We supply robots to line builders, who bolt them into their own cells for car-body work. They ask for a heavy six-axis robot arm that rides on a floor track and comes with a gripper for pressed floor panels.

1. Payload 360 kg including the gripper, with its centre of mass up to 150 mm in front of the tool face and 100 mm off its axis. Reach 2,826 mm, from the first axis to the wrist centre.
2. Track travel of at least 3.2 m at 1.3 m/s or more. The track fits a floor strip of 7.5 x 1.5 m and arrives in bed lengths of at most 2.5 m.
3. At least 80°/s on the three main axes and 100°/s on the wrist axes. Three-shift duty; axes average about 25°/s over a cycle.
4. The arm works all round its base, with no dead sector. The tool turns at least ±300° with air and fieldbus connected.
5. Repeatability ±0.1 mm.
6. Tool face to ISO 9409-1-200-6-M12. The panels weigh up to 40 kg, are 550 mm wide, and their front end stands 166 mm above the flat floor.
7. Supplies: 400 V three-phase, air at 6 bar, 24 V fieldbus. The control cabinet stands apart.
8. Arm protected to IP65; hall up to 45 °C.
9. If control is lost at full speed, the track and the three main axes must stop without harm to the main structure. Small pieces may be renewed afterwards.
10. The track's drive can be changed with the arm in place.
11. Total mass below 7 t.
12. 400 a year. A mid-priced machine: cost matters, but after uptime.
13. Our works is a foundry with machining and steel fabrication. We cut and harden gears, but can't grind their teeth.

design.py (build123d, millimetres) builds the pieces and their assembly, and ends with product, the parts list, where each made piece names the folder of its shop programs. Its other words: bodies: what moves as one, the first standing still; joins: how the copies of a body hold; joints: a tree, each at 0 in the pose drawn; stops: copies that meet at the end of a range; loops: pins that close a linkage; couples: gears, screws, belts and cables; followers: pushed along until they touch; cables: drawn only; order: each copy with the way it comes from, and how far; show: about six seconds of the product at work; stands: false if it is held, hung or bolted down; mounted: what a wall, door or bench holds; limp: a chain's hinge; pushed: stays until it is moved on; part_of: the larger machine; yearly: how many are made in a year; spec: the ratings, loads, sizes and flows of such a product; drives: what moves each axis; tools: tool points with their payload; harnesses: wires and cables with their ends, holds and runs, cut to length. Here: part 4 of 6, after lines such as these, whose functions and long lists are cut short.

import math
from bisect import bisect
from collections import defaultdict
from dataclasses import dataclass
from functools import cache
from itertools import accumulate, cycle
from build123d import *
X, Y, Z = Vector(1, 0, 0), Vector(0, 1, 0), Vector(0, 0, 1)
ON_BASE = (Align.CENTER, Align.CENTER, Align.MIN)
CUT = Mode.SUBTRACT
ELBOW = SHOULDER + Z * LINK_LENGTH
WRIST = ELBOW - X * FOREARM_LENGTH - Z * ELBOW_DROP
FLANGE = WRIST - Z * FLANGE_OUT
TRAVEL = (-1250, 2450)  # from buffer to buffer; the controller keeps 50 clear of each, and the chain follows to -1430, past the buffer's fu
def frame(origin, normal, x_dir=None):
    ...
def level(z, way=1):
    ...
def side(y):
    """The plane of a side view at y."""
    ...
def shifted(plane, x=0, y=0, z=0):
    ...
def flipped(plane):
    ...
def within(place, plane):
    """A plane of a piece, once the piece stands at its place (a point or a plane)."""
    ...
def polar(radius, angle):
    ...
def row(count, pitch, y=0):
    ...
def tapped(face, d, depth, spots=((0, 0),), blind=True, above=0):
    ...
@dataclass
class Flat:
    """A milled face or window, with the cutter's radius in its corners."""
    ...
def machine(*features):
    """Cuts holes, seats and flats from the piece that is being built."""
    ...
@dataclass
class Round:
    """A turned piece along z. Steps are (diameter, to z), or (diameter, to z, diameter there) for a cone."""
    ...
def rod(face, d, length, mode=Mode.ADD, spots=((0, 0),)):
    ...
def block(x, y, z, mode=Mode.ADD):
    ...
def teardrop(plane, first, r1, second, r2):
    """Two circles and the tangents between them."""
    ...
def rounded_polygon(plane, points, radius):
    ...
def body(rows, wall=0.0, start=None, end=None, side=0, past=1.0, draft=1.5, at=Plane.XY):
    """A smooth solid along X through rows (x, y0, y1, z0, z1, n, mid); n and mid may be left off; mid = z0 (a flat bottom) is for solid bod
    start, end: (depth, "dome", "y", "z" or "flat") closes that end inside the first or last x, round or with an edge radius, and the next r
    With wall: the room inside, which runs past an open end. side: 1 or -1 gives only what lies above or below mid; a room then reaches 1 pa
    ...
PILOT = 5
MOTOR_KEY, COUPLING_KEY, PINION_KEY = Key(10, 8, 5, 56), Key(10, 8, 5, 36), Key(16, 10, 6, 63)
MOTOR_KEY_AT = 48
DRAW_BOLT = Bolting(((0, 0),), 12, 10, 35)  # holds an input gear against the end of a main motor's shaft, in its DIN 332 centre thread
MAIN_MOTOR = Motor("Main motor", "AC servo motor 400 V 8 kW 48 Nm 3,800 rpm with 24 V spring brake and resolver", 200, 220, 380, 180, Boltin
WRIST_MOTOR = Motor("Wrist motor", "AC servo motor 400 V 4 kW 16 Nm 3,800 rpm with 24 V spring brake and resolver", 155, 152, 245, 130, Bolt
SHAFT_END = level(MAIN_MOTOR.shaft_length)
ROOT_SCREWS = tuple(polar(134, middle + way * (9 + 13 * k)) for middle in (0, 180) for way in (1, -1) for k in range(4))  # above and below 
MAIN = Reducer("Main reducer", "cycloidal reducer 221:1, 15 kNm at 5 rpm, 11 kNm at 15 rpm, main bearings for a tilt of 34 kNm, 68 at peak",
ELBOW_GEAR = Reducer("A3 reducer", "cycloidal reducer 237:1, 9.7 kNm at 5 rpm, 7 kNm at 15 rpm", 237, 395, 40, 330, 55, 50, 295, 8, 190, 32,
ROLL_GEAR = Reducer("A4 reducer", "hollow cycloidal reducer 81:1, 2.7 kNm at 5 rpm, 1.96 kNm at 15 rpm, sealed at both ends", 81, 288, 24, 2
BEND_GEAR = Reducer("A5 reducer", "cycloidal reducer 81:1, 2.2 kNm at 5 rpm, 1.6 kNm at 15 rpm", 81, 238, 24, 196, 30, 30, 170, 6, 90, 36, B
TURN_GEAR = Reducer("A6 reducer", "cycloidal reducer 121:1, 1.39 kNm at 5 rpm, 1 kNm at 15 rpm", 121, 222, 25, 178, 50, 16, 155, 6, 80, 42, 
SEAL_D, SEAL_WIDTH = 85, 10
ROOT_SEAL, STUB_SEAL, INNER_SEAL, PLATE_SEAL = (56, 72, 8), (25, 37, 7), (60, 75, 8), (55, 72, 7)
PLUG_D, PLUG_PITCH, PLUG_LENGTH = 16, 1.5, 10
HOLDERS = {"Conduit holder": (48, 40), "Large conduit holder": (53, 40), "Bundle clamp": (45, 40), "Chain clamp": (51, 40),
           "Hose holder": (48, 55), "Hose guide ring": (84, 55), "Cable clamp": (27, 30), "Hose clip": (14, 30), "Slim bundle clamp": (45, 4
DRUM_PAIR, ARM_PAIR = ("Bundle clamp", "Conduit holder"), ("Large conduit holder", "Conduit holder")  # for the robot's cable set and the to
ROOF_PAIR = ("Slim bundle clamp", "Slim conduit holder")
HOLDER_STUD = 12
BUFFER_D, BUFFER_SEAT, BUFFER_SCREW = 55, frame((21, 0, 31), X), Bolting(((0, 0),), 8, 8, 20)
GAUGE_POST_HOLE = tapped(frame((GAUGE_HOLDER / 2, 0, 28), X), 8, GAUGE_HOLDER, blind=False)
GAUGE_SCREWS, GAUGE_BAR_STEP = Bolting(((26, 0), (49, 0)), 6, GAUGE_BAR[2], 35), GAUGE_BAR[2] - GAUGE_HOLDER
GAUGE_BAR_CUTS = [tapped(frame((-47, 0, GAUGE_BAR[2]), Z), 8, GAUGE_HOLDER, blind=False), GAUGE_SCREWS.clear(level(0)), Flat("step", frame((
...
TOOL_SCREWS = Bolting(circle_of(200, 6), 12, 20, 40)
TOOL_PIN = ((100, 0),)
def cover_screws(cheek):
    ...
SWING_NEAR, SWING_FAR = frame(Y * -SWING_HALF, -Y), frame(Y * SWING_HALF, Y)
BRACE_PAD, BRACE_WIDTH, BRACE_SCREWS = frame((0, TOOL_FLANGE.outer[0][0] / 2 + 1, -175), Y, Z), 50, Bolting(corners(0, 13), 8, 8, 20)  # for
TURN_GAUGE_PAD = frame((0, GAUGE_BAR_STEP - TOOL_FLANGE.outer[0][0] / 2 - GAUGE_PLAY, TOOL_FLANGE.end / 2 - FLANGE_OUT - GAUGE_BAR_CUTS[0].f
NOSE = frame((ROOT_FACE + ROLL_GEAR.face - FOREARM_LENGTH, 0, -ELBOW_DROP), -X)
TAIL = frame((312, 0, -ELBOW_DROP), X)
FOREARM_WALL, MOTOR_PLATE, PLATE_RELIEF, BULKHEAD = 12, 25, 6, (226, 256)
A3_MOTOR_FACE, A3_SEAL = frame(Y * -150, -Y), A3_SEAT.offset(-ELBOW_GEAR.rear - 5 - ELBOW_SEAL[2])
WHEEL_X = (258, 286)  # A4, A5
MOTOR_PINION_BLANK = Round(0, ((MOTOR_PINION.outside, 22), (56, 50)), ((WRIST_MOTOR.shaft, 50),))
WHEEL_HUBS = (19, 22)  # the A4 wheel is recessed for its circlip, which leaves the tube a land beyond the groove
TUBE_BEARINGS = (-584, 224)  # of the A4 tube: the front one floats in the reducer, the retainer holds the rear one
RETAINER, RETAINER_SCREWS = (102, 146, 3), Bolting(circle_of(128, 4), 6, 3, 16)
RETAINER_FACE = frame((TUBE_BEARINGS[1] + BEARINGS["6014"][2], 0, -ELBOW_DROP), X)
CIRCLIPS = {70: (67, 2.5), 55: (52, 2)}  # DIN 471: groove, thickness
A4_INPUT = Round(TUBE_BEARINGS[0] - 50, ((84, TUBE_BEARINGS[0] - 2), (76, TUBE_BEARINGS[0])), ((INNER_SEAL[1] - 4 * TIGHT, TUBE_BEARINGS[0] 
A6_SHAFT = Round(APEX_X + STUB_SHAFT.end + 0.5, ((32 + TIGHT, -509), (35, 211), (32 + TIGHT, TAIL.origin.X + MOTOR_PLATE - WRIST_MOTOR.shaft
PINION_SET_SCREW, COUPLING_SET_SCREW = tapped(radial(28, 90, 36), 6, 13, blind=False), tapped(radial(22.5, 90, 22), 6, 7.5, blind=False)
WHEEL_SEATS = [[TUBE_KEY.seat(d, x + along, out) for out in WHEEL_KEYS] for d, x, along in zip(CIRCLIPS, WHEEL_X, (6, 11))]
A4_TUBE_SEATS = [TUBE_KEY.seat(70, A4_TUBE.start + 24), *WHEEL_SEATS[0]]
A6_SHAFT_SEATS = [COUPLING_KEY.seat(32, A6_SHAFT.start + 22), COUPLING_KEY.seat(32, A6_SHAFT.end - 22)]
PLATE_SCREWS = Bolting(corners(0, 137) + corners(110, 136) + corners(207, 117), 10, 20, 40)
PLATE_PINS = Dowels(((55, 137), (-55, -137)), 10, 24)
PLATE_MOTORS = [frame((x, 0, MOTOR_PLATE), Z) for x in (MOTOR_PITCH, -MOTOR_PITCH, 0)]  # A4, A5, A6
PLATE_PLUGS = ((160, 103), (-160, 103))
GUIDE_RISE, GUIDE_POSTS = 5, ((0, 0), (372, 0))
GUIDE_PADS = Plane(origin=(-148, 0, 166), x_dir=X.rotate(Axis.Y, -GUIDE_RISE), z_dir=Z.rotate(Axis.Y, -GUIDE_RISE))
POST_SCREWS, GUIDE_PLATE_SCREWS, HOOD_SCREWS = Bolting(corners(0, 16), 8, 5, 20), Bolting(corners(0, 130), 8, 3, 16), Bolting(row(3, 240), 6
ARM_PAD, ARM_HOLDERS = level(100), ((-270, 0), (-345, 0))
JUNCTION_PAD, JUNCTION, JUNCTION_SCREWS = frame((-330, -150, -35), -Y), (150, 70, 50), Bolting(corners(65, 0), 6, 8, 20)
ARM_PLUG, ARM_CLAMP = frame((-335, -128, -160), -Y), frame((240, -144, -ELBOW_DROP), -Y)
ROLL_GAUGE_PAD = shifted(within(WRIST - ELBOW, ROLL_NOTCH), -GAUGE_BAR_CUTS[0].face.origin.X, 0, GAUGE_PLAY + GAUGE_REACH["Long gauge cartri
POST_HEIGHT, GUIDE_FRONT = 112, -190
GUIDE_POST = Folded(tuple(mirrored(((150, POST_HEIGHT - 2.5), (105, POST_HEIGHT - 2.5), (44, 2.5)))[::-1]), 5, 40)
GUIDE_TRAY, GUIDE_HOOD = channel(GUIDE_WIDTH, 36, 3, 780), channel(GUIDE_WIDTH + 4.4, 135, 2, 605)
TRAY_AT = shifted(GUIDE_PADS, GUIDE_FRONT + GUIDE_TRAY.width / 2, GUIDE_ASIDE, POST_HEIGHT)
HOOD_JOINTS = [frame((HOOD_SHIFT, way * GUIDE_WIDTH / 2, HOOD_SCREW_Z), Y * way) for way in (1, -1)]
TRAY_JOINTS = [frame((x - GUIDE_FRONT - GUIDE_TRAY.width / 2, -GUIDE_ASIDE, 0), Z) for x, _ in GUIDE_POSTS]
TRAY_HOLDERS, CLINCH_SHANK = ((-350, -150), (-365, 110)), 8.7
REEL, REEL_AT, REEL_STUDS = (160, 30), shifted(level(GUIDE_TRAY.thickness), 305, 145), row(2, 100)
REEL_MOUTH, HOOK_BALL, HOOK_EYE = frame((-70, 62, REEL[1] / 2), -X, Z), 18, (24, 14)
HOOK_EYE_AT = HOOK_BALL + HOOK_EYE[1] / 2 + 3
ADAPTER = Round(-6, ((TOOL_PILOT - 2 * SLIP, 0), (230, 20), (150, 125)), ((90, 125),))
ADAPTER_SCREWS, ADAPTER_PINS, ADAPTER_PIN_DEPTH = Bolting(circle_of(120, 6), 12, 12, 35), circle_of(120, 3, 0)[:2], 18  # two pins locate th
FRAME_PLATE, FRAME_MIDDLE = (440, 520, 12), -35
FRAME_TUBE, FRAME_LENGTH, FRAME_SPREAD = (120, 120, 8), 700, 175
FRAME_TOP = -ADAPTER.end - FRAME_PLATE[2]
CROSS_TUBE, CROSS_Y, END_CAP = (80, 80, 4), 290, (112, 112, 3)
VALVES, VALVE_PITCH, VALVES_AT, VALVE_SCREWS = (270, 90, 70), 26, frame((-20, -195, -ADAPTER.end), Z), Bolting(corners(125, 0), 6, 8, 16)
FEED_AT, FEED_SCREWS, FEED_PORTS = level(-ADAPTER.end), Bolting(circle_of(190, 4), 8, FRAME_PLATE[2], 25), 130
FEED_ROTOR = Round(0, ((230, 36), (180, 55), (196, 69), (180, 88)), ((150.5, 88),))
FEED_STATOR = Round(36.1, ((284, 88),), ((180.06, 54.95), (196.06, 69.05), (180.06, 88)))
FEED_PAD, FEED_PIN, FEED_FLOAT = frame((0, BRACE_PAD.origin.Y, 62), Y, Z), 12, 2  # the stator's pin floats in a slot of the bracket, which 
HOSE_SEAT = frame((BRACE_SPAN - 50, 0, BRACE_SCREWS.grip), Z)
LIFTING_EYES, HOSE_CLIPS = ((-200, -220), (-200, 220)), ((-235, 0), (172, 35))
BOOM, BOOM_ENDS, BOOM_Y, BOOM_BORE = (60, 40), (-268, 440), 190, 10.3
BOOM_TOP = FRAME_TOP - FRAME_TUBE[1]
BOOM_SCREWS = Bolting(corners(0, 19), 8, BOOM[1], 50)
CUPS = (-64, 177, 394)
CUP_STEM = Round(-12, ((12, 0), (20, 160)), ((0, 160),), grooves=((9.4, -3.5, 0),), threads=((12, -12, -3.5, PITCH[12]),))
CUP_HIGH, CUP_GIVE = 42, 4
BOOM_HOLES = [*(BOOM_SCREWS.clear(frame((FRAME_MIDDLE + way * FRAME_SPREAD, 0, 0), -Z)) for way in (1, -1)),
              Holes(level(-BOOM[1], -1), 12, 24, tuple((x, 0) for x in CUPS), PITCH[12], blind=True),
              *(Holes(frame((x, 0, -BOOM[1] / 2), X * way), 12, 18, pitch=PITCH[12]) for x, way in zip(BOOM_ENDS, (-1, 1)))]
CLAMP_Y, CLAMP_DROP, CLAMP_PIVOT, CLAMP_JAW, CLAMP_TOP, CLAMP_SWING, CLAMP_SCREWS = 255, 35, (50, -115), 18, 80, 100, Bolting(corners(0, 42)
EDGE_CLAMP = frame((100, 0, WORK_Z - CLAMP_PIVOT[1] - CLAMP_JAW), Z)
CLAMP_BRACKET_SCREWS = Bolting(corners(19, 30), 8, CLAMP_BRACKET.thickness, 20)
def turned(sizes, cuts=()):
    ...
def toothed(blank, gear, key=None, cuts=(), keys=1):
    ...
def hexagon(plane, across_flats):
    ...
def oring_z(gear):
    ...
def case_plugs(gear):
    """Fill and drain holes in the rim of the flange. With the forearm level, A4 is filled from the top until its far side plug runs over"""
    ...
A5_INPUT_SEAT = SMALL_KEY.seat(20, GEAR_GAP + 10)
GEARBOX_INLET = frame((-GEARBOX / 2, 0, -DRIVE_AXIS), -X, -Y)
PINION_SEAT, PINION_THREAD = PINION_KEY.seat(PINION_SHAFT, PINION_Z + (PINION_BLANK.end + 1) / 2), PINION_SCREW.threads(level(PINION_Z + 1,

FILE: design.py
def make_track_buffer():
    """Body and rod are drawn as one, with the rod out"""
    head = BUMPER_SCREWS.grip + BUMPER_STROKE
    with BuildPart() as buffer:
        revolve(Round(-260, ((BUMPER_D, BUMPER_SCREWS.grip), (22, head), (56, BUMPER_LENGTH))).section(), Axis.Z)
        with BuildSketch():
            RectangleRounded(100, 100, 10)
        extrude(amount=BUMPER_SCREWS.grip)
        machine(BUMPER_SCREWS.clear(level(0)))
    return buffer.part


def make_floor_anchor():
    """What stands over the concrete; the bonded length under it is left off"""
    with BuildPart() as anchor:
        add(make_stud_part(ANCHORS.d, ANCHORS.grip, (37, 3), (ANCHORS.d, 28)))
        extrude(hexagon(level(3), 30), 18)
    return anchor.part


GUIDE_FOOT = frame((0, -GUIDE_WINDOW[1] / 2, -CARRIAGE_SIDE), -Y)
GUIDE_THREAD = tapped(GUIDE_FOOT, GUIDE_SCREWS.d, 13, row(2, 2 * GUIDE_SCREW_AT[0], GUIDE_SCREW_AT[1]))


def make_side_roller():
    """Its flange bears on the seat inside the carriage's leg. The eccentric has a socket underneath, and a screw in the block's end locks it. Ring and block are drawn as one"""
    end, eccentric = level(-4), shifted(GUIDE_FOOT, 0, GUIDE_Y)
    with BuildPart() as unit:
        with BuildSketch(end):
            RectangleRounded(GUIDE_WINDOW[0] - 0.2, GUIDE_WINDOW[1], 11)
        extrude(amount=-GUIDE_WALL - end.origin.Z)
        with BuildSketch(level(-GUIDE_WALL)):
            RectangleRounded(*GUIDE_FLANGE, 11)
        extrude(amount=-5)
        rod(flipped(eccentric).offset(4), GUIDE_RING, 30)
        for face, key in ((eccentric, 10), (shifted(end, 0, 16), 6)):
            extrude(hexagon(face, key), -key, mode=CUT)
        machine(GUIDE_THREAD)
    return unit.part


def make_rack_lubricator():
    """The oil runs down its hollow axle into the felt."""
    end = FELT_AT + FELT_PINION.width + 0.1
    return make_stud_part(12, 15, (56, 80), (20, FELT_AT - 0.1), (FELT_AXLE, end), (20, end + 3))


def make_felt_pinion():
    return toothed(Round(0, ((FELT_PINION.outside, FELT_PINION.width),), ((FELT_AXLE + 0.1, FELT_PINION.width),)), FELT_PINION)


def make_chain_link(end=False):
    """Two side plates, with a pin at the origin and an eye at the pitch, and two cross bars. An end link has one bar, for its screws."""
    half, lap = CHAIN_WIDTH / 2, 8
    with BuildPart() as link:
        with BuildSketch(side(half)):
            SlotCenterPoint((CHAIN_PITCH / 2, 0), (0, 0), CHAIN_HIGH)
        extrude(amount=2 * lap)
        for x, y in ((0, half), (CHAIN_PITCH, half - lap + 0.05)):
            with BuildSketch(side(y)), Locations((x, 0)):
                Rectangle(CHAIN_HIGH + 10, CHAIN_HIGH)
            extrude(amount=lap + 0.05, mode=CUT)
        rod(side(half), 24, 2 * lap)
        rod(shifted(side(half), CHAIN_PITCH), 24.1, 2 * lap, CUT)
        mirror(about=Plane.XZ)
        for way in (-1,) if end else (-1, 1):
            with Locations((CHAIN_PITCH / 2, 0, way * (CHAIN_HIGH - CHAIN_SCREWS.grip) / 2)):
                Box(50, CHAIN_WIDTH - 4 * lap, CHAIN_SCREWS.grip)
        if end:
            machine(CHAIN_SCREWS.clear(frame((CHAIN_PITCH / 2, 0, -CHAIN_HIGH / 2), Z)))
    return link.part


def make_stud_part(stud, stud_length, *steps):
    """Buffers, cartridges, fittings and the like: a round body on a threaded stud."""
    return turned(Round(-stud_length, ((stud, 0), *steps)))


def make_gauge(reach):
    """Its pin is drawn lifted, as its spring holds it until the gauge is screwed on."""
    return turned(Round(-reach, ((4, -12), (8, 0), (17, 6), (14, 15))))


def make_fitting(stud, stud_length, d, high):
    return turned(Round(-stud_length, ((stud, 0), (d, high)), ((6, high),)))


def make_oil_plug():
    with BuildPart() as plug:
        add(make_stud_part(PLUG_D, PLUG_LENGTH, (22, 4)))
        extrude(hexagon(level(4), 8), -7, mode=CUT)
    return plug.part


def make_core_plug(name):
    d, length, _ = CORE_PLUGS[name]
    return turned(Round(-length, ((d, 0),), ((d - 10, -4), (0, 0))))


def make_vent_plug():
    return turned(Round(PILOT + 1 - MAIN.output.grip, ((4, -PLUG_LENGTH), (PLUG_D, 0), (22, 7), (16, 15))))


def make_holder(bore, high, wall=8):
    """A hinged clamp on a stud, its bore along x."""
    with BuildPart() as holder:
        with BuildSketch(Plane.YZ):
            Rectangle(36, high, align=(Align.CENTER, Align.MIN))
            with Locations((0, high)):
                Circle(bore / 2 + wall)
                Circle(bore / 2, mode=CUT)
        extrude(amount=14, both=True)
        rod(level(-HOLDER_STUD), 8, HOLDER_STUD)
    return holder.part


def make_hose_reel():
    with BuildPart() as reel:
        rod(level(0), *REEL)
        fillet(reel.edges().sort_by(Axis.Z)[-1], 4)
        rod(flipped(REEL_MOUTH), 20, -REEL_MOUTH.origin.X)
        for spot in on_spots(level(0, -1), REEL_STUDS):
            rod(spot, 8, HOLDER_STUD)
    return reel.part


def make_reel_hook():
    """The end of the reel's cord."""
    with BuildPart() as hook:
        rod(level(0), HOOK_BALL, HOOK_BALL)
        fillet(hook.edges().filter_by(GeomType.CIRCLE), 4)
        with BuildSketch(Plane.XZ), Locations((0, HOOK_EYE_AT)):
            Circle(HOOK_EYE[0] / 2)
            Circle(HOOK_EYE[1] / 2, mode=CUT)
        extrude(amount=2.5, both=True)
    return hook.part


def make_rod_wiper():
    d, case, width, lip = WIPER
    return turned(Round(0, ((case, width), (d + 6, lip, d + 1)), ((d + 2, width), (d + 2, lip, d - SQUEEZE))))


def make_accumulator():
    with BuildPart() as bottle:
        rod(level(15), BOTTLE_D, BOTTLE_LENGTH - 35)
        fillet(bottle.edges().filter_by(GeomType.CIRCLE), 30)
        add(make_stud_part(BOTTLE_PORT, BOTTLE_STUD, (32, 20), (22, BOTTLE_LENGTH)))
        extrude(hexagon(level(3), 36), 12)
    return bottle.part


def make_gland():
    with BuildPart() as gland:
        add(make_stud_part(12, 9, (15, 19)))
        extrude(hexagon(level(0), 16), 5)
        rod(level(-9), 6.9, 28, CUT)
    return gland.part


def make_lid_gasket():
    with BuildPart() as gasket:
        with BuildSketch():
            RectangleRounded(*(size + 1 + 2 * GASKET[0] for size in RDC_ROOM), 14)
            RectangleRounded(*(size + 1 for size in RDC_ROOM), 10, mode=CUT)
        extrude(amount=GASKET[1])
    return gasket.part


def make_socket_gasket():
    length, width, thick = POWER_GASKET
    with BuildPart() as gasket:
        with BuildSketch():
            RectangleRounded(length, width, 4)
            RectangleRounded(length - 12, width - 12, 3, mode=CUT)
        extrude(amount=thick)
    return gasket.part


def make_power_socket():
    """Its flange lands on the box and squeezes the gasket by a fifth. The rear shell is potted round the jackets of the six cables."""
    length, width, thick = POWER_GASKET
    with BuildPart() as socket:
        Box(*POWER_FLANGE, POWER_SCREWS.grip, align=ON_BASE)
        Box(*POWER_HOOD, SOCKET_OUT, align=ON_BASE)
        fillet(socket.edges().filter_by(Axis.Z), 4)
        Box(length, width, 0.8 * thick, align=ON_BASE, mode=CUT)
        with BuildSketch(level(-POWER_SHELL)):
            RectangleRounded(*(size - 2 for size in POWER_CUTOUT), 3)
        extrude(amount=POWER_SHELL + thick)
        machine(POWER_SCREWS.clear(level(0)))
    return socket.part


def make_module(sizes, screws, slices=0):
    """A fieldbus module or valve terminal, with a lug at each end."""
    length, width, high = sizes
    with BuildPart() as module:
        Box(length - 40, width, high, align=ON_BASE)
        fillet(module.edges().filter_by(Axis.X).group_by(Axis.Z)[-1], 8)
        Box(length, width - 20, screws.grip, align=ON_BASE)
        if slices:
            with Locations((0, 0, high)), Locations(*row(slices, VALVE_PITCH)):
                Box(3, width, 30, mode=CUT)
        machine(screws.clear(level(0)))
    return module.part


def make_feed_rotor():
    return turned(FEED_ROTOR, [FEED_SCREWS.threads(level(0, -1))])


def make_feed_stator():
    flat = FEED_PAD.offset(-FEED_FLOAT)
    with BuildPart() as stator:
        revolve(FEED_STATOR.section(), Axis.Z)
        machine(Flat("bracket flat", flat, 90, 180, 32))
        rod(flat, FEED_PIN, BRACE_SCREWS.grip + 3 * FEED_FLOAT)
    return stator.part


def make_lifting_eye():
    with BuildPart() as eye:
        add(make_stud_part(10, 17, (25, 8)))
        with Locations(frame(Z * 23, Y)):
            Torus(17.5, 5)
    return eye.part


def make_suction_cup():
    return turned(Round(-10, ((10, 0), (24, 10), (36, 18, 60), (60, 26, 40), (40, CUP_HIGH, 76)), ((5, 28), (30, CUP_HIGH, 70))))


def make_part_sensor():
    with BuildPart() as sensor:
        add(make_stud_part(12, 12, (24, 30)))
        block((-85, 15), (-15, 15), (25, 55))
    return sensor.part


def make_clamp_body():
    """An upright air cylinder over a toggle head with its fixed jaw; x points away from the frame."""
    x, z = CLAMP_PIVOT
    with BuildPart() as clamp:
        block((0, CLAMP_SCREWS.grip), (-52, 52), (-40, 30))
        extrude(rounded_polygon(Plane.XZ, [(10, z - 30), (x + 25, z - 30), (x + 42, z + 20), (x + 42, -25), (10, -25)], 10), 26, both=True)
        with BuildSketch(level(-25)), Locations((x + 2, 0)):
            SlotOverall(72, 48)
        extrude(amount=CLAMP_TOP + 25)
        block((-50, 12), (-14, 14), (z + CLAMP_JAW, z + 40))
        block((0, x + 50), (-11.1, 11.1), (z - 40, z + CLAMP_JAW), CUT)
        rod(frame((x, -26, z), Y), 16.06, 52, CUT)
        machine(CLAMP_SCREWS.clear(frame((0, 0, 0), X)))
    return clamp.part


def make_clamp_arm():
    x, z = CLAMP_PIVOT
    with BuildPart() as arm:
        extrude(teardrop(Plane.XZ, (x, z), 16, (-42, z - 6), 10), 11, both=True)
        block((-48, -22), (-11, 11), (z - 4, z + CLAMP_JAW - 1))
        rod(frame((x, -30, z), Y), 16, 60)
    return arm.part


# ================================================================ Order of assembly
PLACES, BODIES, JOINS = defaultdict(list), defaultdict(list), []


def copy_of(name, body, place):
    PLACES[name].append(place.location if isinstance(place, Plane) else Pos(place))
    BODIES[body].append(f"{name}-{len(PLACES[name])}")
    return BODIES[body][-1]


def xyz(vector):
    return [round(v, 4) + 0.0 for v in Vector(vector)]


def on_spots(plane, spots):
    return [shifted(plane, *spot) for spot in spots]


class Bench:
    """The steps in which one assembly goes together."""

    def __init__(self, name=""):
        self.name, self.steps = name, []

    def step(self, copies, way=Z, travel=120, path=None):
        self.steps.append({"put": copies, **({"path": [xyz(move) for move in path]} if path else {"from": xyz(way), "travel": travel} if self.steps else {})})

    def put(self, name, body, places, way=None, travel=120, path=None, **joins):
        """Puts one copy or several; all come along the first one's z unless a way is given."""
        many = isinstance(places, list)
        first = places[0] if many else places
        copies = [copy_of(name, body, place) for place in (places if many else [places])]
        self.step(copies, way or (first.z_dir if isinstance(first, Plane) else Z), travel, path)
        JOINS.extend([copy, other, how] for how, others in joins.items() for other in ([others] if isinstance(others, str) else others) for copy in copies)
        return copies if many else copies[0]

    def unit(self, parts, way, travel=200, path=None):
        copies = [copy_of(*part) for part in parts]
        self.step(copies, way, travel, path)
        return copies

    def screw(self, screws, body, *joints, then=(), spots=None):
        """then: the further moves of screws that can't come straight from outside."""
        for joint in joints:
            out = screws.length + 2
            self.put(f"Screw M{screws.d}x{screws.length}", body, on_spots(joint.offset(screws.grip), spots or screws.spots), travel=out, path=then and [joint.z_dir * out, *then])

    def dowel(self, name, pins, body, joint, housing):
        self.put(name, body, on_spots(joint.offset(-pins.length / 2), pins.spots), travel=pins.length + 10, press=housing)

    def nuts(self, body, back, spots, path):
        """M8 nuts behind a sheet."""
        self.put("Nut M8", body, [flipped(spot) for spot in on_spots(back, spots)], path=path)

    def key(self, seat, body, shaft, path=None, **joins):
        self.put(seat.key.name, body, within(shaft, seat.face), travel=10, path=path, **joins)

    def bearing(self, size, place, way, inner, outer, housing=None, travel=120):
        """housing: what the outer ring is pressed into, unless it slides in."""
        rings = self.unit([(f"Bearing {size} inner ring", inner, place), (f"Bearing {size} outer ring", outer, place)], way, travel)
        if housing:
            JOINS.append([rings[1], housing, "press"])
        return rings[0]

    def fit(self, bench, way, travel=300, path=None):
        self.steps.append({"group": bench.name, "steps": bench.steps})
        self.step(["@" + bench.name], way, travel, path)


def motor_bench(axis, motor, seat, body, rotor, sockets):
    """A motor with its key, for the seat that it will be screwed to; also its shaft's frame and its rotor."""
    bench, shaft = Bench(f"{axis} motor"), flipped(seat)
    case = frame(seat.origin, -seat.z_dir, sockets)
    MOTORS[axis] = motor, case, bench.unit([(f"{motor.name} stator", body, case), (f"{motor.name} rotor", rotor, shaft), (f"{motor.name} brake", body, case), (f"{motor.name} resolver", body, case)], Z)
    bench.key(MOTOR_KEY.seat(motor.shaft, MOTOR_KEY_AT), rotor, shaft)
    return bench, shaft, MOTORS[axis][2][1]


def fit_main_motor(line, axis, seat, body, sockets, gear, travel=400):
    bench, shaft, rotor = motor_bench(axis, MAIN_MOTOR, seat, body, f"{axis} rotor", sockets)
    bench.put(gear, f"{axis} rotor", shaft, press=rotor)
    bench.put(f"Screw M{DRAW_BOLT.d}x{DRAW_BOLT.length}", f"{axis} rotor", within(shaft, SHAFT_END).offset(DRAW_BOLT.grip), travel=320)
    line.fit(bench, seat.z_dir, travel)
    line.screw(MAIN_MOTOR.screws, body, seat)


def fit_reducer(line, axis, gear, place, case, output, way, clocked=None):
    bench = Bench(f"{axis} reducer")
    bench.unit([(f"{gear.name} case", case, place), (f"{gear.name} output", output, frame(place.origin, place.z_dir, clocked or place.x_dir))], Z)
    bench.put(f"{gear.name} O-ring", case, place.offset(oring_z(gear)), place.z_dir * math.copysign(1, oring_z(gear)))
    for plug in case_plugs(gear):
        bench.put("Oil plug", case, within(place, plug.face))
    line.fit(bench, way, 400)


def mitre_bench(name, apex, body, housing):
    """A small mitre gear on its shaft, in two bearings in a cartridge."""
    bench = Bench(name)
    cartridge = bench.put("Small cartridge", housing, apex)
    rings = [bench.bearing("6004", apex.offset(z), apex.z_dir * way, body, housing, cartridge) for z, way in ((SMALL_CARTRIDGE.start, -1), (SMALL_CARTRIDGE.end - 12, 1))]
    shaft = bench.put("Mitre shaft", body, apex, travel=160, press=rings)
    for seat in MITRE_SHAFT_SEATS:
        bench.key(seat, body, apex)
    bench.put("Small mitre gear", body, apex, -apex.z_dir, press=shaft)
    return bench, shaft


def fit_idler(bench, face, body, pin):
    idler = Bench(body)
    gear = idler.put("Idler gear", body, frame(face.offset(GEAR_GAP).origin, face.z_dir, X.rotate(Axis.Y, 180 / CHEEK_GEAR.teeth)))
    JOINS.append([idler.bearing("6204", face.offset(GEAR_GAP + 3), face.z_dir, "wrist", body, gear), pin, "press"])
    bench.fit(idler, face.z_dir, 60)


def chain_body(link):
    return "track" if link < CHAIN_STILL else "carriage" if link == CHAIN_LINKS - 1 else f"chain link {link}"


def rail_seats(x, z):
    return [frame((x, way * STRIP_Y, z), Z, X * way) for way in (-1, 1)]


def build_track(line):
    pads = [frame((end + way * (BUMPER_REACH + BUMPER_LENGTH - POST_BACK), POST_Y, BEAM_TOP), Z, X * -way) for end, way in zip(TRAVEL, (-1, 1))]
    for k, x in enumerate(BED_CENTRES):  # each length of bed is MAG welded, then milled; on site its feet are shimmed level and grouted
        bed = Bench(f"bed {k + 1}")
        beams = bed.put("Track beam", "track", [frame((x, way * BEAM_Y, BEAM_TOP - BEAM[1] / 2), Z, X * way) for way in (-1, 1)])
        for at in (x - SLEEPER_AT, x + SLEEPER_AT):
            sleeper = bed.put("Sleeper", "track", Vector(at, 0, FOOT[2] + SLEEPER[1] / 2), -Z, weld=beams)
            for way in (-1, 1):
                bed.put("Sleeper cap", "track", frame((at, way * SLEEPER_LENGTH / 2, FOOT[2] + SLEEPER[1] / 2), Y * way), weld=sleeper)
            bed.put("Foot plate", "track", X * at, -Z, weld=sleeper)
        for seat, beam in zip(rail_seats(x, BEAM_TOP), beams):
            bed.put("Rail seat", "track", seat, weld=beam)
        bed.put("Chain deck", "track", Vector(x, 0, BEAM_TOP), weld=beams)
        if k != 1:
            bed.put("Stop pad", "track", pads[k // 2], weld=beams[0])
        line.fit(bed, Z, 500)
        line.put("Floor anchor", "track", [place for way in (-1, 1) for place in on_spots(frame((x + way * SLEEPER_AT, 0, FOOT[2]), Z), ANCHORS.spots)], travel=400)
        line.put("Cable duct", "track", Vector(x, DUCT_Y, FOOT[2]))
        line.screw(DUCT_SCREWS, "track", frame((x, DUCT_Y, FOOT[2]), Z))
    for web in (frame((x + BED_LENGTH / 2, way * (BEAM_Y + BEAM[0] / 2), BEAM_TOP - BEAM[1] / 2 + SPLICE_Z), Y * way) for x in BED_CENTRES[:-1] for way in (-1, 1)):
        line.put("Splice plate", "track", web)
        line.screw(SPLICE_SCREWS, "track", web)
    line.put("Earth stud", "track", TRACK_EARTH)
    for x in RAIL_CENTRES:
        line.put("Rack", "track", rail_seats(x, RAIL_Z)[1])
        line.put("Rail", "track", rail_seats(x, RAIL_Z))
        line.screw(RACK_SCREWS, "track", rail_seats(x, RAIL_Z)[1])
        line.screw(RAIL_SCREWS, "track", *rail_seats(x, RAIL_Z))
    line.fit(carriage_bench(), X, 4000)
    oiler = within(CARRIAGE_AT, LUBRICATOR)
    line.unit([("Rack lubricator", "carriage", oiler), ("Felt pinion", "felt pinion", oiler.offset(FELT_AT))], -Z, path=[Z * -16, Y * -15, X * 200])
    for k, seat in enumerate(pad.offset(STOP_PAD[2]) for pad in pads):
        stop, post = Bench(f"end stop {k + 1}"), within(seat, frame((-POST_BACK - POST[2], 0, STOP_FOOT[2] + POST[1] / 2), X, Y))
        stop.put("Stop post", "track", post, Z, weld=stop.put("Stop foot", "track", seat))
        line.fit(stop, Z)
        line.screw(STOP_SCREWS, "track", seat)
        line.put("Track buffer", "track", within(post, POST_FACE), travel=280)
        line.screw(BUMPER_SCREWS, "track", within(post, POST_FACE))
    drive, top = Bench("track drive"), frame(CARRIAGE_AT + DRIVE, Z)
    shaft = frame(top.origin, Z, Y)
    output = drive.unit([("Track gearbox housing", "carriage", top), ("Track gearbox output", "track pinion", shaft)], Z)[1]
    drive.key(PINION_SEAT, "track pinion", shaft)
    drive.put("Track pinion", "track pinion", shaft.offset(PINION_Z), -Z, press=output)
    drive.put("Pinion washer", "track pinion", flipped(shaft.offset(PINION_Z)))
    drive.screw(PINION_SCREW, "track pinion", flipped(shaft.offset(PINION_Z)))
    fit_main_motor(drive, "track", within(top, GEARBOX_INLET), "carriage", -Y, "Track gearbox input")
    line.fit(drive, -X, path=[Y * -12, X * -700])
    line.dowel("Gearbox pin", GEARBOX_PINS, "carriage", flipped(top), "Carriage-1")
    for way in (-1, 1):  # from below, so that the drive comes out with the arm in place
        line.screw(GEARBOX_SCREWS, "carriage", flipped(top), then=[Y * way * 15, Z * -145, X * -700], spots=[spot for spot in GEARBOX_SCREWS.spots if spot[1] * way < 0])
    bracket = within(CARRIAGE_AT, BRACKET_SEAT)
    shelf, corner = Bench("chain bracket"), Vector(CHAIN_BRACKET.path[2]) - Vector(1, 1) * CHAIN_BRACKET.thickness / 2
    gussets = [within(bracket, frame((corner.X, y + GUSSET[2] / 2, corner.Y), -Y, -X)) for y in (-88, 88)]
    shelf.put("Bracket gusset", "carriage", gussets, -X, weld=shelf.put("Chain bracket", "carriage", bracket))
    line.fit(shelf, Z, path=[Z * 10, X * -100, Z * 200])
    line.screw(BRACKET_SCREWS, "carriage", bracket)
    for k, (pin, way) in enumerate(zip(CHAIN_PINS, CHAIN_WAYS)):  # the side plates spring over the pins
        end = k in (0, CHAIN_LINKS - 1)
        link = copy_of("Energy chain end" if end else "Energy chain link", chain_body(k), frame(pin, Z if end else Y.cross(way), way))
        line.steps.append({"put": [link], "in_place": "opened"})
    for body, place, holes in (("track", Vector(BED_CENTRES[1], 0, BEAM_TOP), DECK_HOLES[-1]), ("carriage", bracket, CHAIN_BRACKET_HOLES[-1])):
        end = within(place, holes.face)
        line.screw(CHAIN_SCREWS, body, end)
        fit_holders(line, f"chain {body}", body, end, CHAIN_HOLDER, -X, "Chain clamp")
        line.nuts(body, end.offset(-holes.depth), holes.spots, [Z * -200, Y * 900] if body == "track" else [Z * -20, Y * -700])


def carriage_bench():
    bench = Bench("carriage")
    bench.put("Carriage", "carriage", CARRIAGE_AT)
    for face in (within(CARRIAGE_AT, face) for face in CARRIAGE_SIDES):
        bench.put("Side roller", "carriage", on_spots(face, row(2, 2 * GUIDE_X, GUIDE_Z)), path=[face.z_dir * -80, Z * -300])
        for roller in ROLLERS:
            bench.put(roller.name, "carriage", on_spots(face.offset(-ROLLER_WALL), roller.spots), path=[face.z_dir * -(roller.length + 3), Z * -300])
            bench.put(f"{roller.name} nut", "carriage", on_spots(face.offset(-roller.recess[1]), roller.spots))
    bench.screw(GUIDE_SCREWS, "carriage", within(CARRIAGE_AT, GUIDE_SILL))
    return bench


def fit_holders(line, key, body, face, spots, along, *names):
    for k, (place, name) in enumerate(zip(on_spots(face, spots), cycle(names))):
        copy = line.put(name, body, frame(place.origin, place.z_dir, along), travel=30)
        HOLDS[f"{key} {k + 1}"] = {"by": copy, "at": xyz(place.offset(HOLDERS[name][1]).origin), "along": xyz(along)}


def fit_stop(line, buffer, place):
    bench, seat = Bench(f"stop pin {len(PLACES['Stop pin']) + 1}"), within(place, BUFFER_SEAT)
    bench.put("Stop pin", "link arm", place, press="Link arm-1")
    bench.put(buffer, "link arm", seat)
    bench.put("Buffer sleeve", "link arm", seat)
    bench.put(f"Screw M{BUFFER_SCREW.d}x{BUFFER_SCREW.length}", "link arm", seat.offset(BUFFER_SCREW.grip))
    line.fit(bench, place.z_dir, 120)


def fit_gauge_bar(line, body, pad, cartridge):
    line.put("Gauge bar", body, pad)
    line.screw(GAUGE_SCREWS, body, pad)
    line.put(cartridge, body, within(pad, GAUGE_BAR_CUTS[0].face))


def tangent(angle):
    return Vector(polar(1, angle + 90))


def fit_connector_box(line):
    """It slides in under the column, whose roof clamps come down past its place."""
    bench, panel = Bench("connector box"), within(CARRIAGE_AT, PANEL_AT)
    outside = lambda spot: within(panel, frame(spot, -Z))
    bench.put("Connector box", "carriage", panel)
    bench.put("Socket gasket", "carriage", outside(POWER_SOCKET))
    bench.put("Motor socket", "carriage", outside(POWER_SOCKET))
    bench.screw(POWER_SCREWS, "carriage", outside(POWER_SOCKET))
    bench.put("Signal socket", "carriage", [outside(DATA_SOCKET), outside(BUS_SOCKET)])
    bench.put("Earth stud", "carriage", BASE_EARTH)
    bench.nuts("carriage", BASE_EARTH.offset(-PANEL.thickness), ((0, 0),), [X * -110])
    line.fit(bench, X, path=[Z * 2, X * 300])
    line.screw(PANEL_SCREWS, "carriage", within(CARRIAGE_AT, PANEL_JOINT))
    line.put("Air union", "carriage", outside(AIR_SOCKET))
    for body, earth in (("track", TRACK_EARTH), ("carriage", BASE_EARTH)):  # over the ring terminals
        line.put("Nut M8", body, earth.offset(EARTH_COLLAR + 2), travel=30)

def build_base_and_column(line):
    base = lambda plane: within(CARRIAGE_AT, plane)
    line.put("Base pin", "carriage", on_spots(base(level(-20)), BASE_PINS), press="Carriage-1")
    line.put("Base frame", "carriage", CARRIAGE_AT, travel=300)
    line.screw(BASE_BOLTS, "carriage", base(level(0)))
    line.put("Oil plug", "carriage", base(DRAIN), travel=30)
    pivot = base(LEVER_PIVOT)
    for seat in map(base, CRUSH_SEATS):
        line.put("Crush tube", "carriage", seat, travel=150)
        line.screw(CRUSH_SCREW, "carriage", seat, then=[seat.z_dir * 120])
    line.put("Stop lever", "A1 stop", frame(pivot.offset(-LEVER_THICK / 2).origin, pivot.z_dir, CRUSH_SEATS[0].z_dir), Z, 300)
    line.put("Lever shim", "carriage", [wall.offset(-POCKET_WIDTH / 2) for wall in (pivot, flipped(pivot))], Z, 450)
    line.put("Lever pin", "carriage", pivot.offset(LEVER_WALL - LEVER_PIN[1]), press="Base frame-1")
    fit_holders(line, "foot", "carriage", base(level(BASE_FOOT - 2)), FOOT_HOLDERS, X, "Bundle clamp")
    fit_holders(line, "drum floor", "carriage", base(level(SKIRT_HIGH)), LOW_HOLDERS, tangent(LOOP_LOW), *DRUM_PAIR)
    fit_reducer(line, "A1", MAIN, base(level(A1_SEAT)), "carriage", "column", Z)
    line.screw(MAIN.case, "carriage", base(level(A1_SEAT)))

    on = lambda plane: within(COLUMN_AT, plane)
    bench = Bench("column")
    column = bench.put("Rotating column", "column", COLUMN_AT)
    for face in (level(PILOT + 1, -1), A2_SEAT.offset(-MAIN.rear - 5)):
        bench.put("Input seal", "column", on(face.offset(-SEAL_WIDTH)), press=column)
    bench.put("Oil plug", "column", on(A2_PLUG), travel=400)
    for name, port in zip(("Vent plug", "Oil plug"), on_spots(on(A1_MOTOR_FACE), A1_PORTS)):
        bench.put(name, "column", port, travel=700)
    bench.put("Stop pin", "column", on(A1_STOP), press=column)
    bench.put("Long gauge cartridge", "column", on(A1_GAUGE), travel=800)
    for k, (key, angle) in enumerate(zip(("drum roof", "roof end"), LOOP_HIGH)):
        fit_holders(bench, key, "column", on(level(PLATE_UNDER, -1)), HIGH_HOLDERS[2 * k:2 * k + 2], tangent(angle), *ROOF_PAIR)
    bench.put("Bend guide spacer", "column", on_spots(on(BEND_GUIDE_SEAT), BEND_GUIDE_SCREWS.spots))
    bench.put("Bend guide", "column", on(BEND_GUIDE_SEAT.offset(BEND_GUIDE_SPACER[2])))
    bench.screw(BEND_GUIDE_SCREWS, "column", on(BEND_GUIDE_SEAT))
    fit_holders(bench, "column", "column", on(level(PLATE_SEAT)), TOP_HOLDERS, tangent(70), *ARM_PAIR)
    box, rdc = Bench("resolver box"), on(RDC_AT)
    box.put("Resolver box", "column", rdc)
    glands = on_spots(within(rdc, GLAND_FACE), GLAND_HOLES.spots)
    for k, (copy, gland) in enumerate(zip(box.put("Cable gland", "column", glands), glands), 1):
        HOLDS[f"gland {k}"] = {"by": copy, "at": xyz(gland.offset(8).origin), "along": xyz(Y)}
    box.put("Board spacer", "column", on_spots(within(rdc, BOARD_AT.offset(-SPACER_HIGH)), BOARD_SCREWS.spots))
    box.put("Resolver board", "column", within(rdc, BOARD_AT))
    box.screw(BOARD_SCREWS, "column", within(rdc, BOARD_AT.offset(-SPACER_HIGH)))
    bench.fit(box, Y, path=[Z * 12, Y * 140])
    bench.put("Sealing washer", "column", on_spots(within(rdc, RDC_FOOT.offset(RDC_FLOOR)), RDC_SCREWS.spots), path=[Z * 70, Y * 300])
    bench.screw(RDC_SCREWS, "column", within(rdc, RDC_FOOT), then=[Z * 58, Y * 300])
    line.fit(bench, Z)
    line.screw(MAIN.output, "column", on(level(0)))
    fit_connector_box(line)
    fit_main_motor(line, "A1", on(A1_MOTOR_FACE), "column", Y, "Main reducer input gear", 700)
    fit_reducer(line, "A2", MAIN, on(A2_SEAT), "column", "link arm", Y, PULL_LINE)
    line.screw(MAIN.case, "column", on(A2_SEAT))
    fit_main_motor(line, "A2", on(A2_MOTOR_FACE), "column", X, "Main reducer input gear", 600)


def build_link_arm(line):
    bench = Bench("link arm")
    bench.put("Link arm", "link arm", LINK_AT)
    for name, (*_, places) in CORE_PLUGS.items():
        bench.put(name, "link arm", [within(LINK_AT, place) for place in places], press="Link arm-1")
    for buffer, face in STOP_PLACES:
        fit_stop(bench, buffer, within(LINK_AT, face))
    for seat in GAUGE_SEATS:
        bench.put("Gauge post", "link arm", within(LINK_AT, seat), press="Link arm-1")
        bench.put("Gauge cartridge", "link arm", within(within(LINK_AT, seat), GAUGE_POST_HOLE.face), path=[seat.x_dir * 25, Y * -200])
    fit_holders(bench, "link", "link arm", within(LINK_AT, LINK_PADS), LINK_HOLDERS, Z, *ARM_PAIR)
    line.fit(bench, Y, 400)
    line.screw(MAIN.output, "link arm", within(LINK_AT, LOWER_HUB))

    def eye(body, centre, way, pinned_to):
        bench, place = Bench(f"{body} eye"), Plane(origin=centre, z_dir=Y, x_dir=way)
        bench.bearing("NNF5010", place.offset(-EYE_BEARING[2] / 2), Y, pinned_to, body, bench.put("Balancer eye", body, place))
        bench.put("Eye spacer", pinned_to, place.offset(PIN_FACE_Y - BALANCER_Y), -Y)
        bench.put("Grease nipple", body, within(place, EYE_NIPPLE))
        return bench

    out, head, rod_at = BALANCER.z_dir, BALANCER.offset(BARREL_TO), BALANCER.offset(BALANCER_LENGTH - EYE_NECK - ROD_LENGTH)
    ram, gland, unit = Bench("piston and rod"), Bench("cylinder head"), Bench("balancer")
    ram.put("Piston rod", "balancer rod", rod_at)
    ram.put("Piston", "balancer rod", rod_at, -out)
    ram.put("Piston seal", "balancer rod", rod_at.offset(PISTON.grooves[0][1]), -out, press="Piston-1")
    housing = gland.put("Cylinder head", "balancer", head)
    gland.put("Rod bush", "balancer", head.offset(10), -out, press=housing)
    gland.put("Rod seal", "balancer", head.offset(3), -out, press=housing)
    gland.put("Rod wiper", "balancer", head.offset(HEAD_THICK - WIPER[2]), press=housing)
    for name, face in HEAD_PORTS.items():
        gland.put(name, "balancer", within(head, face))
    gland.put("Accumulator", "balancer", on_spots(within(head, HEAD_INSIDE), BOTTLES))
    unit.put("Barrel", "balancer", BALANCER)
    for z, way in ((BARREL_FROM + 1.2, -1), (BARREL_TO - 1.2, 1)):
        unit.put("Barrel O-ring", "balancer", BALANCER.offset(z), out * way)
    unit.put("Barrel cap", "balancer", BALANCER, -out)
    unit.screw(CAP_SCREWS, "balancer", flipped(BALANCER.offset(BARREL_FROM)))
    unit.put("Breather", "balancer", within(BALANCER, VENT))
    unit.fit(ram, out, 400)
    unit.fit(gland, out, 520)
    unit.screw(HEAD_SCREWS, "balancer", head)
    unit.fit(eye("balancer", BALANCER.origin, out, "column"), -out)
    unit.fit(eye("balancer rod", CRANK_PIN, -out, "link arm"), out)
    line.fit(unit, Y)
    for body, face in (("column", within(COLUMN_AT, TAIL_FACE)), ("link arm", within(LINK_AT, CRANK_FACE))):
        line.put("Balancer pin", body, face.offset(-PIN_DEPTH), travel=150)
        line.screw(PIN_SCREW, body, face.offset(-PIN_DEPTH))


def wrist_bench():
    on = lambda plane: within(WRIST, plane)
    bench, near, far = Bench("wrist"), on(NEAR_FACE), on(FAR_FACE)
    wrist = bench.put("Wrist body", "wrist", WRIST)
    for face in BEND_STOPS:
        bench.put("Wrist buffer", "wrist", on(face), travel=40)
    bench.put("Gauge cartridge", "wrist", on(BEND_GAUGE))

    root, apex = Bench("root cartridge"), frame(WRIST + X * LAY, X)
    cartridge = root.put("Root cartridge", "wrist", apex)
    rings = [root.bearing("6910", apex.offset(z), X * way, "A5 tube", "wrist", cartridge) for z, way in ((ROOT_CARTRIDGE.start, -1), (ROOT_CARTRIDGE.inner[1][1], 1))]
    root.put("Root seal", "wrist", apex.offset(ROOT_CARTRIDGE.end - ROOT_SEAL[2]), press=cartridge)
    sleeve = root.put("Pinion sleeve", "A5 tube", apex, press=rings)
    root.key(PINION_SLEEVE_SEATS[0], "A5 tube", apex)
    root.key(PINION_SLEEVE_SEATS[1], "A5 tube", apex, press=sleeve)  # driven into a P9 seat: the tube's slot is open over it
    root.put("Large mitre gear", "A5 tube", apex, -X, press=sleeve)
    rings = [root.bearing("6904", apex.offset(z), X * way, "A6 rotor", "A5 tube", sleeve) for z, way in ((PINION_SLEEVE.start, -1), (PINION_SLEEVE.inner[1][1], 1))]
    root.put("Stub seal", "A5 tube", apex.offset(PINION_SLEEVE.end - STUB_SEAL[2]), press=sleeve)
    stub = root.put("Stub shaft", "A6 rotor", apex, travel=200, press=rings)
    for seat in STUB_SHAFT_SEATS:
        root.key(seat, "A6 rotor", apex)
    root.put("Small mitre gear", "A6 rotor", apex, -X, press=stub)
    bench.fit(root, X)
    bench.screw(ROOT_CARTRIDGE_SCREWS, "wrist", on(ROOT.offset(-ROOT_REGISTER)))

    lay, apex = Bench("A5 lay shaft"), frame(WRIST + X * LAY, -Y)
    cartridge = lay.put("Long cartridge", "wrist", apex)
    rings = [lay.bearing("6910", apex.offset(z), Y * way, "A5 lay shaft", "wrist", cartridge) for z, way in ((LONG_CARTRIDGE.start, 1), (LONG_CARTRIDGE.end - 12, -1))]
    shafts = {"A5 lay shaft": lay.put("Lay shaft", "A5 lay shaft", apex, travel=200, press=rings)}
    for seat in LAY_SHAFT_SEATS:
        lay.key(seat, "A5 lay shaft", apex)
    lay.put("Large mitre gear", "A5 lay shaft", apex, Y, press=shafts["A5 lay shaft"])
    bench.fit(lay, -Y)
    bench.screw(LONG_CARTRIDGE_SCREWS, "wrist", shifted(near, LAY, 0, -CARTRIDGE_SINK))

    swing, apex = Bench("swing housing"), frame(WRIST, -Z)
    housing = swing.put("Swing housing", "swing", WRIST)
    support = swing.bearing("6014", on(SWING_FAR.offset(-28)), Y, "wrist", "swing", housing)
    swing.put("Swing seal", "swing", on(SWING_FAR.offset(-8)), press=housing)
    mitre, shaft = mitre_bench("A6 input", apex, "A6 input", "swing")
    swing.fit(mitre, -Z)
    swing.screw(SMALL_CARTRIDGE_SCREWS, "swing", apex.offset(SMALL_CARTRIDGE.outer[0][1]))
    swing.put("A6 reducer input gear", "A6 input", apex.offset(MITRE_SHAFT.end - 20), press=shaft)
    fit_reducer(swing, "A6", TURN_GEAR, on(SWING_FOOT), "swing", "flange", -Z)
    swing.screw(TURN_GEAR.case, "swing", on(SWING_FOOT))
    flange = on(SWING_FOOT.offset(TURN_GEAR.face))
    swing.put("Tool flange", "flange", flange)
    swing.screw(TURN_GEAR.output, "flange", flange)
    bench.fit(swing, -X)

    for body, x in (("A6 lay shaft", LAY), ("A6 cross shaft", 0)):
        mitre, shafts[body] = mitre_bench(body, frame(WRIST + X * x, Y), body, "wrist")
        bench.fit(mitre, Y)
        bench.screw(SMALL_CARTRIDGE_SCREWS, "wrist", shifted(far, x, 0, -CARTRIDGE_SINK))
    JOINS.append([support, "Small cartridge-3", "press"])
    fit_reducer(bench, "A5", BEND_GEAR, flipped(on(BEND_SEAT.offset(BEND_GEAR.flange))), "wrist", "swing", -Y)
    bench.screw(BEND_GEAR.case, "wrist", on(BEND_SEAT))
    bench.screw(BEND_GEAR.output, "swing", on(SWING_NEAR))
    pilot = bench.bearing("6004", near.offset(A5_INPUT.start), -Y, "A5 input", "swing", "A5 reducer output-1")
    shafts["A5 input"] = bench.put("A5 reducer input shaft", "A5 input", near, press=pilot)
    bench.key(A5_INPUT_SEAT, "A5 input", near)
    for body, face, x in (("A5 input", near, 0), ("A5 lay shaft", near, LAY), ("A6 cross shaft", far, 0), ("A6 lay shaft", far, LAY)):
        bench.put("Cheek gear", body, shifted(face, x, 0, GEAR_GAP), press=shafts[body])
    fit_idler(bench, shifted(far, LAY / 2), "A6 idler", bench.put("Idler pin", "wrist", shifted(far, LAY / 2), press=wrist))
    bench.put("Far cover", "wrist", far)
    cover = Bench("near cover")
    cover.put("Near cover", "wrist", near)
    post = cover.put("Idler post", "wrist", within(near, IDLER_SEAT))
    cover.screw(IDLER_SCREWS, "wrist", within(near, IDLER_JOINT))
    fit_idler(cover, within(near, IDLER_SEAT), "A5 idler", post)
    bench.dowel("Cover pin", COVER_PINS, "wrist", near, wrist)
    bench.fit(cover, -Y)
    for cheek, face in ((NEAR_CHEEK, near), (FAR_CHEEK, far)):
        bench.screw(cover_screws(cheek), "wrist", face)
        bench.put("Oil plug", "wrist", within(face, COVER_PLUG))
    cap = Bench("wrist cap")
    JOINS.append([cap.bearing("6004", near.offset(COVER_TOP + WRIST_CAP.start), Y, "A5 input", "wrist", cap.put("Wrist cap", "wrist", near.offset(COVER_TOP))), shafts["A5 input"], "press"])
    bench.fit(cap, -Y)
    bench.screw(WRIST_CAP_SCREWS, "wrist", near.offset(COVER_TOP))
    fit_gauge_bar(bench, "swing", on(TURN_GAUGE_PAD), "Gauge cartridge")

    fit_reducer(bench, "A4", ROLL_GEAR, within(ELBOW, NOSE), "forearm", "wrist", X)
    bench.screw(ROLL_GEAR.output, "wrist", on(ROOT))
    long = Bench("A6 shaft")
    shaft = long.put("A6 shaft", "A6 rotor", ARM_LINE)
    for seat in A6_SHAFT_SEATS:
        long.key(seat, "A6 rotor", ARM_LINE)
    for shoulder in (flipped(ARM_LINE.offset(A6_SHAFT.outer[0][1])), ARM_LINE.offset(A6_SHAFT.outer[1][1])):
        long.put("Coupling sleeve", "A6 rotor", shoulder, press=shaft)
        long.put("Set screw M6x6", "A6 rotor", within(shoulder, COUPLING_SET_SCREW.face.offset(-0.5)), travel=20)
    bench.fit(long, X)
    bench.put("A5 tube", "A5 tube", ARM_LINE, travel=1000, press=sleeve)
    tube = Bench("A4 tube")
    tube.put("A4 tube", "A4 tube", ARM_LINE)
    JOINS.append([tube.bearing("6814", ARM_LINE.offset(TUBE_BEARINGS[0]), -X, "A4 tube", "wrist"), "A4 tube-1", "press"])
    tube.key(A4_TUBE_SEATS[0], "A4 tube", ARM_LINE)
    tube.put("Inner tube seal", "A4 tube", ARM_LINE.offset(A4_INPUT.start), -X, press=tube.put("A4 reducer input gear", "A4 tube", ARM_LINE, -X, press="A4 tube-1"))
    bench.fit(tube, X, 1000)
    bench.put("Tube seal", "wrist", flipped(within(ELBOW, NOSE).offset(ROLL_GEAR.seats[0][1])), travel=1000, press="A4 reducer output-1")
    return bench


def build_forearm(line):
    on = lambda plane: within(ELBOW, plane)
    bench = Bench("forearm")
    forearm = bench.put("Forearm", "forearm", ELBOW)
    bench.put("Elbow seal", "forearm", on(A3_SEAL), press=forearm)
    bench.put("Oil plug", "forearm", on(ARM_PLUG))
    fit_reducer(bench, "A3", ELBOW_GEAR, on(A3_SEAT), "forearm", "link arm", Y)
    bench.screw(ELBOW_GEAR.case, "forearm", on(A3_SEAT))
    line.fit(bench, -Y)
    line.screw(ELBOW_GEAR.output, "link arm", within(LINK_AT, UPPER_HUB))
    fit_main_motor(line, "A3", on(A3_MOTOR_FACE), "forearm", X, "A3 reducer input gear")
    line.fit(wrist_bench(), -X, 1050)
    for way in (1, -1):
        line.screw(ROLL_GEAR.case, "forearm", on(NOSE), then=[Z * way * 100], spots=[spot for spot in ROOT_SCREWS if spot[0] * way > 0])
    line.put("Tube seal", "forearm", on(RETAINER_FACE.offset(-30)), travel=140, press=forearm)
    JOINS.append([line.bearing("6014", ARM_LINE.offset(TUBE_BEARINGS[1]), X, "A4 tube", "forearm"), "A4 tube-1", "press"])
    line.put("Bearing retainer", "forearm", on(RETAINER_FACE))
    line.screw(RETAINER_SCREWS, "forearm", on(RETAINER_FACE))
    for axis, seats, x, hub, size in zip(("A4", "A5"), WHEEL_SEATS, WHEEL_X, WHEEL_HUBS, CIRCLIPS):
        for seat in seats:
            line.key(seat, f"{axis} tube", ARM_LINE, [within(ARM_LINE, seat.face).z_dir * 15, X * 100])
        line.put(f"{axis} wheel", f"{axis} tube", ARM_LINE.offset(x), press=f"{axis} tube-1")
        line.put(f"Circlip {size}", f"{axis} tube", ARM_LINE.offset(x + hub), snap=f"{axis} tube-1")
    plate, tail = Bench("motor plate"), on(TAIL)
    JOINS.append([plate.bearing("6911", tail, -X, "A5 tube", "forearm", plate.put("Motor plate", "forearm", tail)), "A5 tube-1", "press"])
    plate.put("Oil plug", "forearm", on_spots(tail.offset(20), PLATE_PLUGS))
    plate.put("Plate seal", "forearm", tail.offset(13.5), press="Motor plate-1")
    line.dowel("Plate pin", PLATE_PINS, "forearm", tail, forearm)
    line.fit(plate, X)
    line.screw(PLATE_SCREWS, "forearm", tail)
    for axis, face in zip(("A4", "A5", "A6"), PLATE_MOTORS):
        motor, shaft, rotor = motor_bench(axis, WRIST_MOTOR, within(tail, face), "forearm", f"{axis} rotor", -Y)
        reach = TAIL.origin.X + MOTOR_PLATE - WHEEL_X[0]
        if axis != "A6":
            pinion = flipped(shaft.offset(reach)) if axis == "A4" else shaft.offset(reach - MOTOR_PINION_BLANK.end)
            motor.put("Motor pinion", f"{axis} rotor", pinion, -X, press=rotor)
            motor.put("Set screw M6x12", f"{axis} rotor", within(pinion, PINION_SET_SCREW.face), travel=20)
        line.fit(motor, X)
        line.screw(WRIST_MOTOR.screws, "forearm", within(tail, face))
    fit_gauge_bar(line, "forearm", on(ROLL_GAUGE_PAD), "Long gauge cartridge")
    fit_holders(line, "forearm", "forearm", on(ARM_PAD), ARM_HOLDERS, Y, *ARM_PAIR)
    fit_holders(line, "tail", "forearm", on(ARM_CLAMP), ((0, 0),), X, "Cable clamp")
    line.put("Junction module", "forearm", on(JUNCTION_PAD))
    line.screw(JUNCTION_SCREWS, "forearm", on(JUNCTION_PAD))
    posts, tray = on_spots(on(GUIDE_PADS), GUIDE_POSTS), on(TRAY_AT)
    line.put("Guide post", "forearm", posts)
    line.screw(POST_SCREWS, "forearm", *posts)
    floor = line.put("Guide tray", "forearm", tray)
    for wall in (flipped(within(tray, joint).offset(-GUIDE_TRAY.thickness)) for joint in HOOD_JOINTS):
        line.put("Clinch nut", "forearm", on_spots(wall, HOOD_SCREWS.spots), path=[wall.z_dir * 20, tray.z_dir * 100], press=floor)
    line.screw(GUIDE_PLATE_SCREWS, "forearm", *(within(tray, joint) for joint in TRAY_JOINTS))
    fit_holders(line, "tray", "forearm", tray.offset(3), TRAY_HOLDERS[:1], tray.x_dir, "Hose holder")
    fit_holders(line, "guide", "forearm", tray.offset(3), TRAY_HOLDERS[1:], tray.x_dir, "Hose guide ring")
    line.nuts("forearm", tray, TRAY_HOLDERS, [tray.z_dir * -15, X * -200])
    reel = within(tray, REEL_AT)
    line.unit([("Hose reel", "forearm", reel), ("Reel hook", "forearm", within(reel, REEL_MOUTH))], tray.z_dir, 100)
    line.nuts("forearm", reel.offset(-GUIDE_TRAY.thickness), REEL_STUDS, [tray.z_dir * -15, Y * 200])
    for post, spot in ((post, spot) for post in posts for spot in GUIDE_PLATE_SCREWS.spots):
        line.nuts("forearm", post.offset(POST_HEIGHT - GUIDE_POST.thickness), (spot,), [tray.z_dir * -15, Y * 2 * spot[1]])


def build_gripper(line):
    on = lambda plane: within(FLANGE, plane)
    down = frame(FLANGE, -Z)
    line.put("Tool pin", "flange", shifted(down, *TOOL_PIN[0], -14), press="Tool flange-1")
    line.put("Adapter", "flange", down)
    line.screw(TOOL_SCREWS, "flange", down, then=[Z * -120, Y * -600])
    line.put("Tool pin", "flange", on_spots(down.offset(ADAPTER.end - ADAPTER_PIN_DEPTH), ADAPTER_PINS), press="Adapter-1")
    bench, middle = Bench("gripper"), FRAME_TOP - FRAME_TUBE[1] / 2  # the frame is MAG welded
    places = [on(frame((FRAME_MIDDLE + way * FRAME_SPREAD, 0, middle), Z, X * way)) for way in (-1, 1)]
    tubes = bench.put("Frame tube", "flange", places)
    bench.put("Cross tube", "flange", [FLANGE + Vector(FRAME_MIDDLE, way * CROSS_Y, middle) for way in (-1, 1)], weld=tubes)
    for way in (-1, 1):
        for place, tube in zip(places, tubes):
            bench.put("Tube cap", "flange", frame(place.origin + Y * way * FRAME_LENGTH / 2, Y * way), weld=tube)
    bench.put("Frame plate", "flange", FLANGE, weld=tubes)
    for way in (-1, 1):
        boom = on(frame((0, way * BOOM_Y, BOOM_TOP), Z))
        bench.put("Boom", "flange", boom, -Z)
        bench.screw(BOOM_SCREWS, "flange", *(flipped(shifted(boom, FRAME_MIDDLE + end * FRAME_SPREAD)) for end in (-1, 1)))
        stems = [flipped(shifted(boom, x, 0, -BOOM[1])) for x in CUPS]
        bench.put("Cup stem", "flange", stems)
        bench.put("Suction cup", "flange", [stem.offset(CUP_STEM.end) for stem in stems])
        bench.put("Push-in fitting", "flange", within(boom, BOOM_HOLES[-2].face))
        bench.put("Part sensor", "flange", within(boom, BOOM_HOLES[-1].face))
    brackets = [on(frame((CUPS[-1], way * BOOM_Y, BOOM_TOP), Z, Y * way)) for way in (-1, 1)]
    bench.put("Clamp bracket", "flange", brackets)
    bench.screw(CLAMP_BRACKET_SCREWS, "flange", *brackets)
    for k, place in enumerate([*(shifted(places[0], FRAME_TUBE[0] / 2, way * CLAMP_Y, -CLAMP_DROP) for way in (-1, 1)), *(within(bracket, EDGE_CLAMP) for bracket in brackets)]):
        CLAMPS[f"clamp {k + 1}"] = place
        bench.unit([("Clamp body", "flange", place), ("Clamp arm", f"clamp {k + 1}", place)], place.x_dir)
        bench.screw(CLAMP_SCREWS, "flange", frame(place.origin, place.x_dir, Z))
    bench.put("Valve terminal", "flange", on(VALVES_AT))
    bench.screw(VALVE_SCREWS, "flange", on(VALVES_AT))
    bench.unit([("Feed-through rotor", "flange", on(FEED_AT)), ("Feed-through stator", "swing", on(FEED_AT))], Z)
    bench.screw(FEED_SCREWS, "flange", on(flipped(FEED_AT)))
    bench.put("Lifting eye", "flange", on_spots(on(level(-ADAPTER.end)), LIFTING_EYES))
    fit_holders(bench, "frame", "flange", on(FEED_AT), HOSE_CLIPS, Y, "Hose clip")
    line.fit(bench, -Z)
    line.screw(ADAPTER_SCREWS, "flange", down.offset(ADAPTER.end), then=[Z * -400, Y * -600])
    pad = within(on(FEED_AT), FEED_PAD)
    line.put("Hose bracket", "swing", pad)
    line.screw(BRACE_SCREWS, "swing", within(WRIST, BRACE_PAD))
    fit_holders(line, "tool", "swing", within(pad, HOSE_SEAT), ((0, 0),), X, "Hose holder")
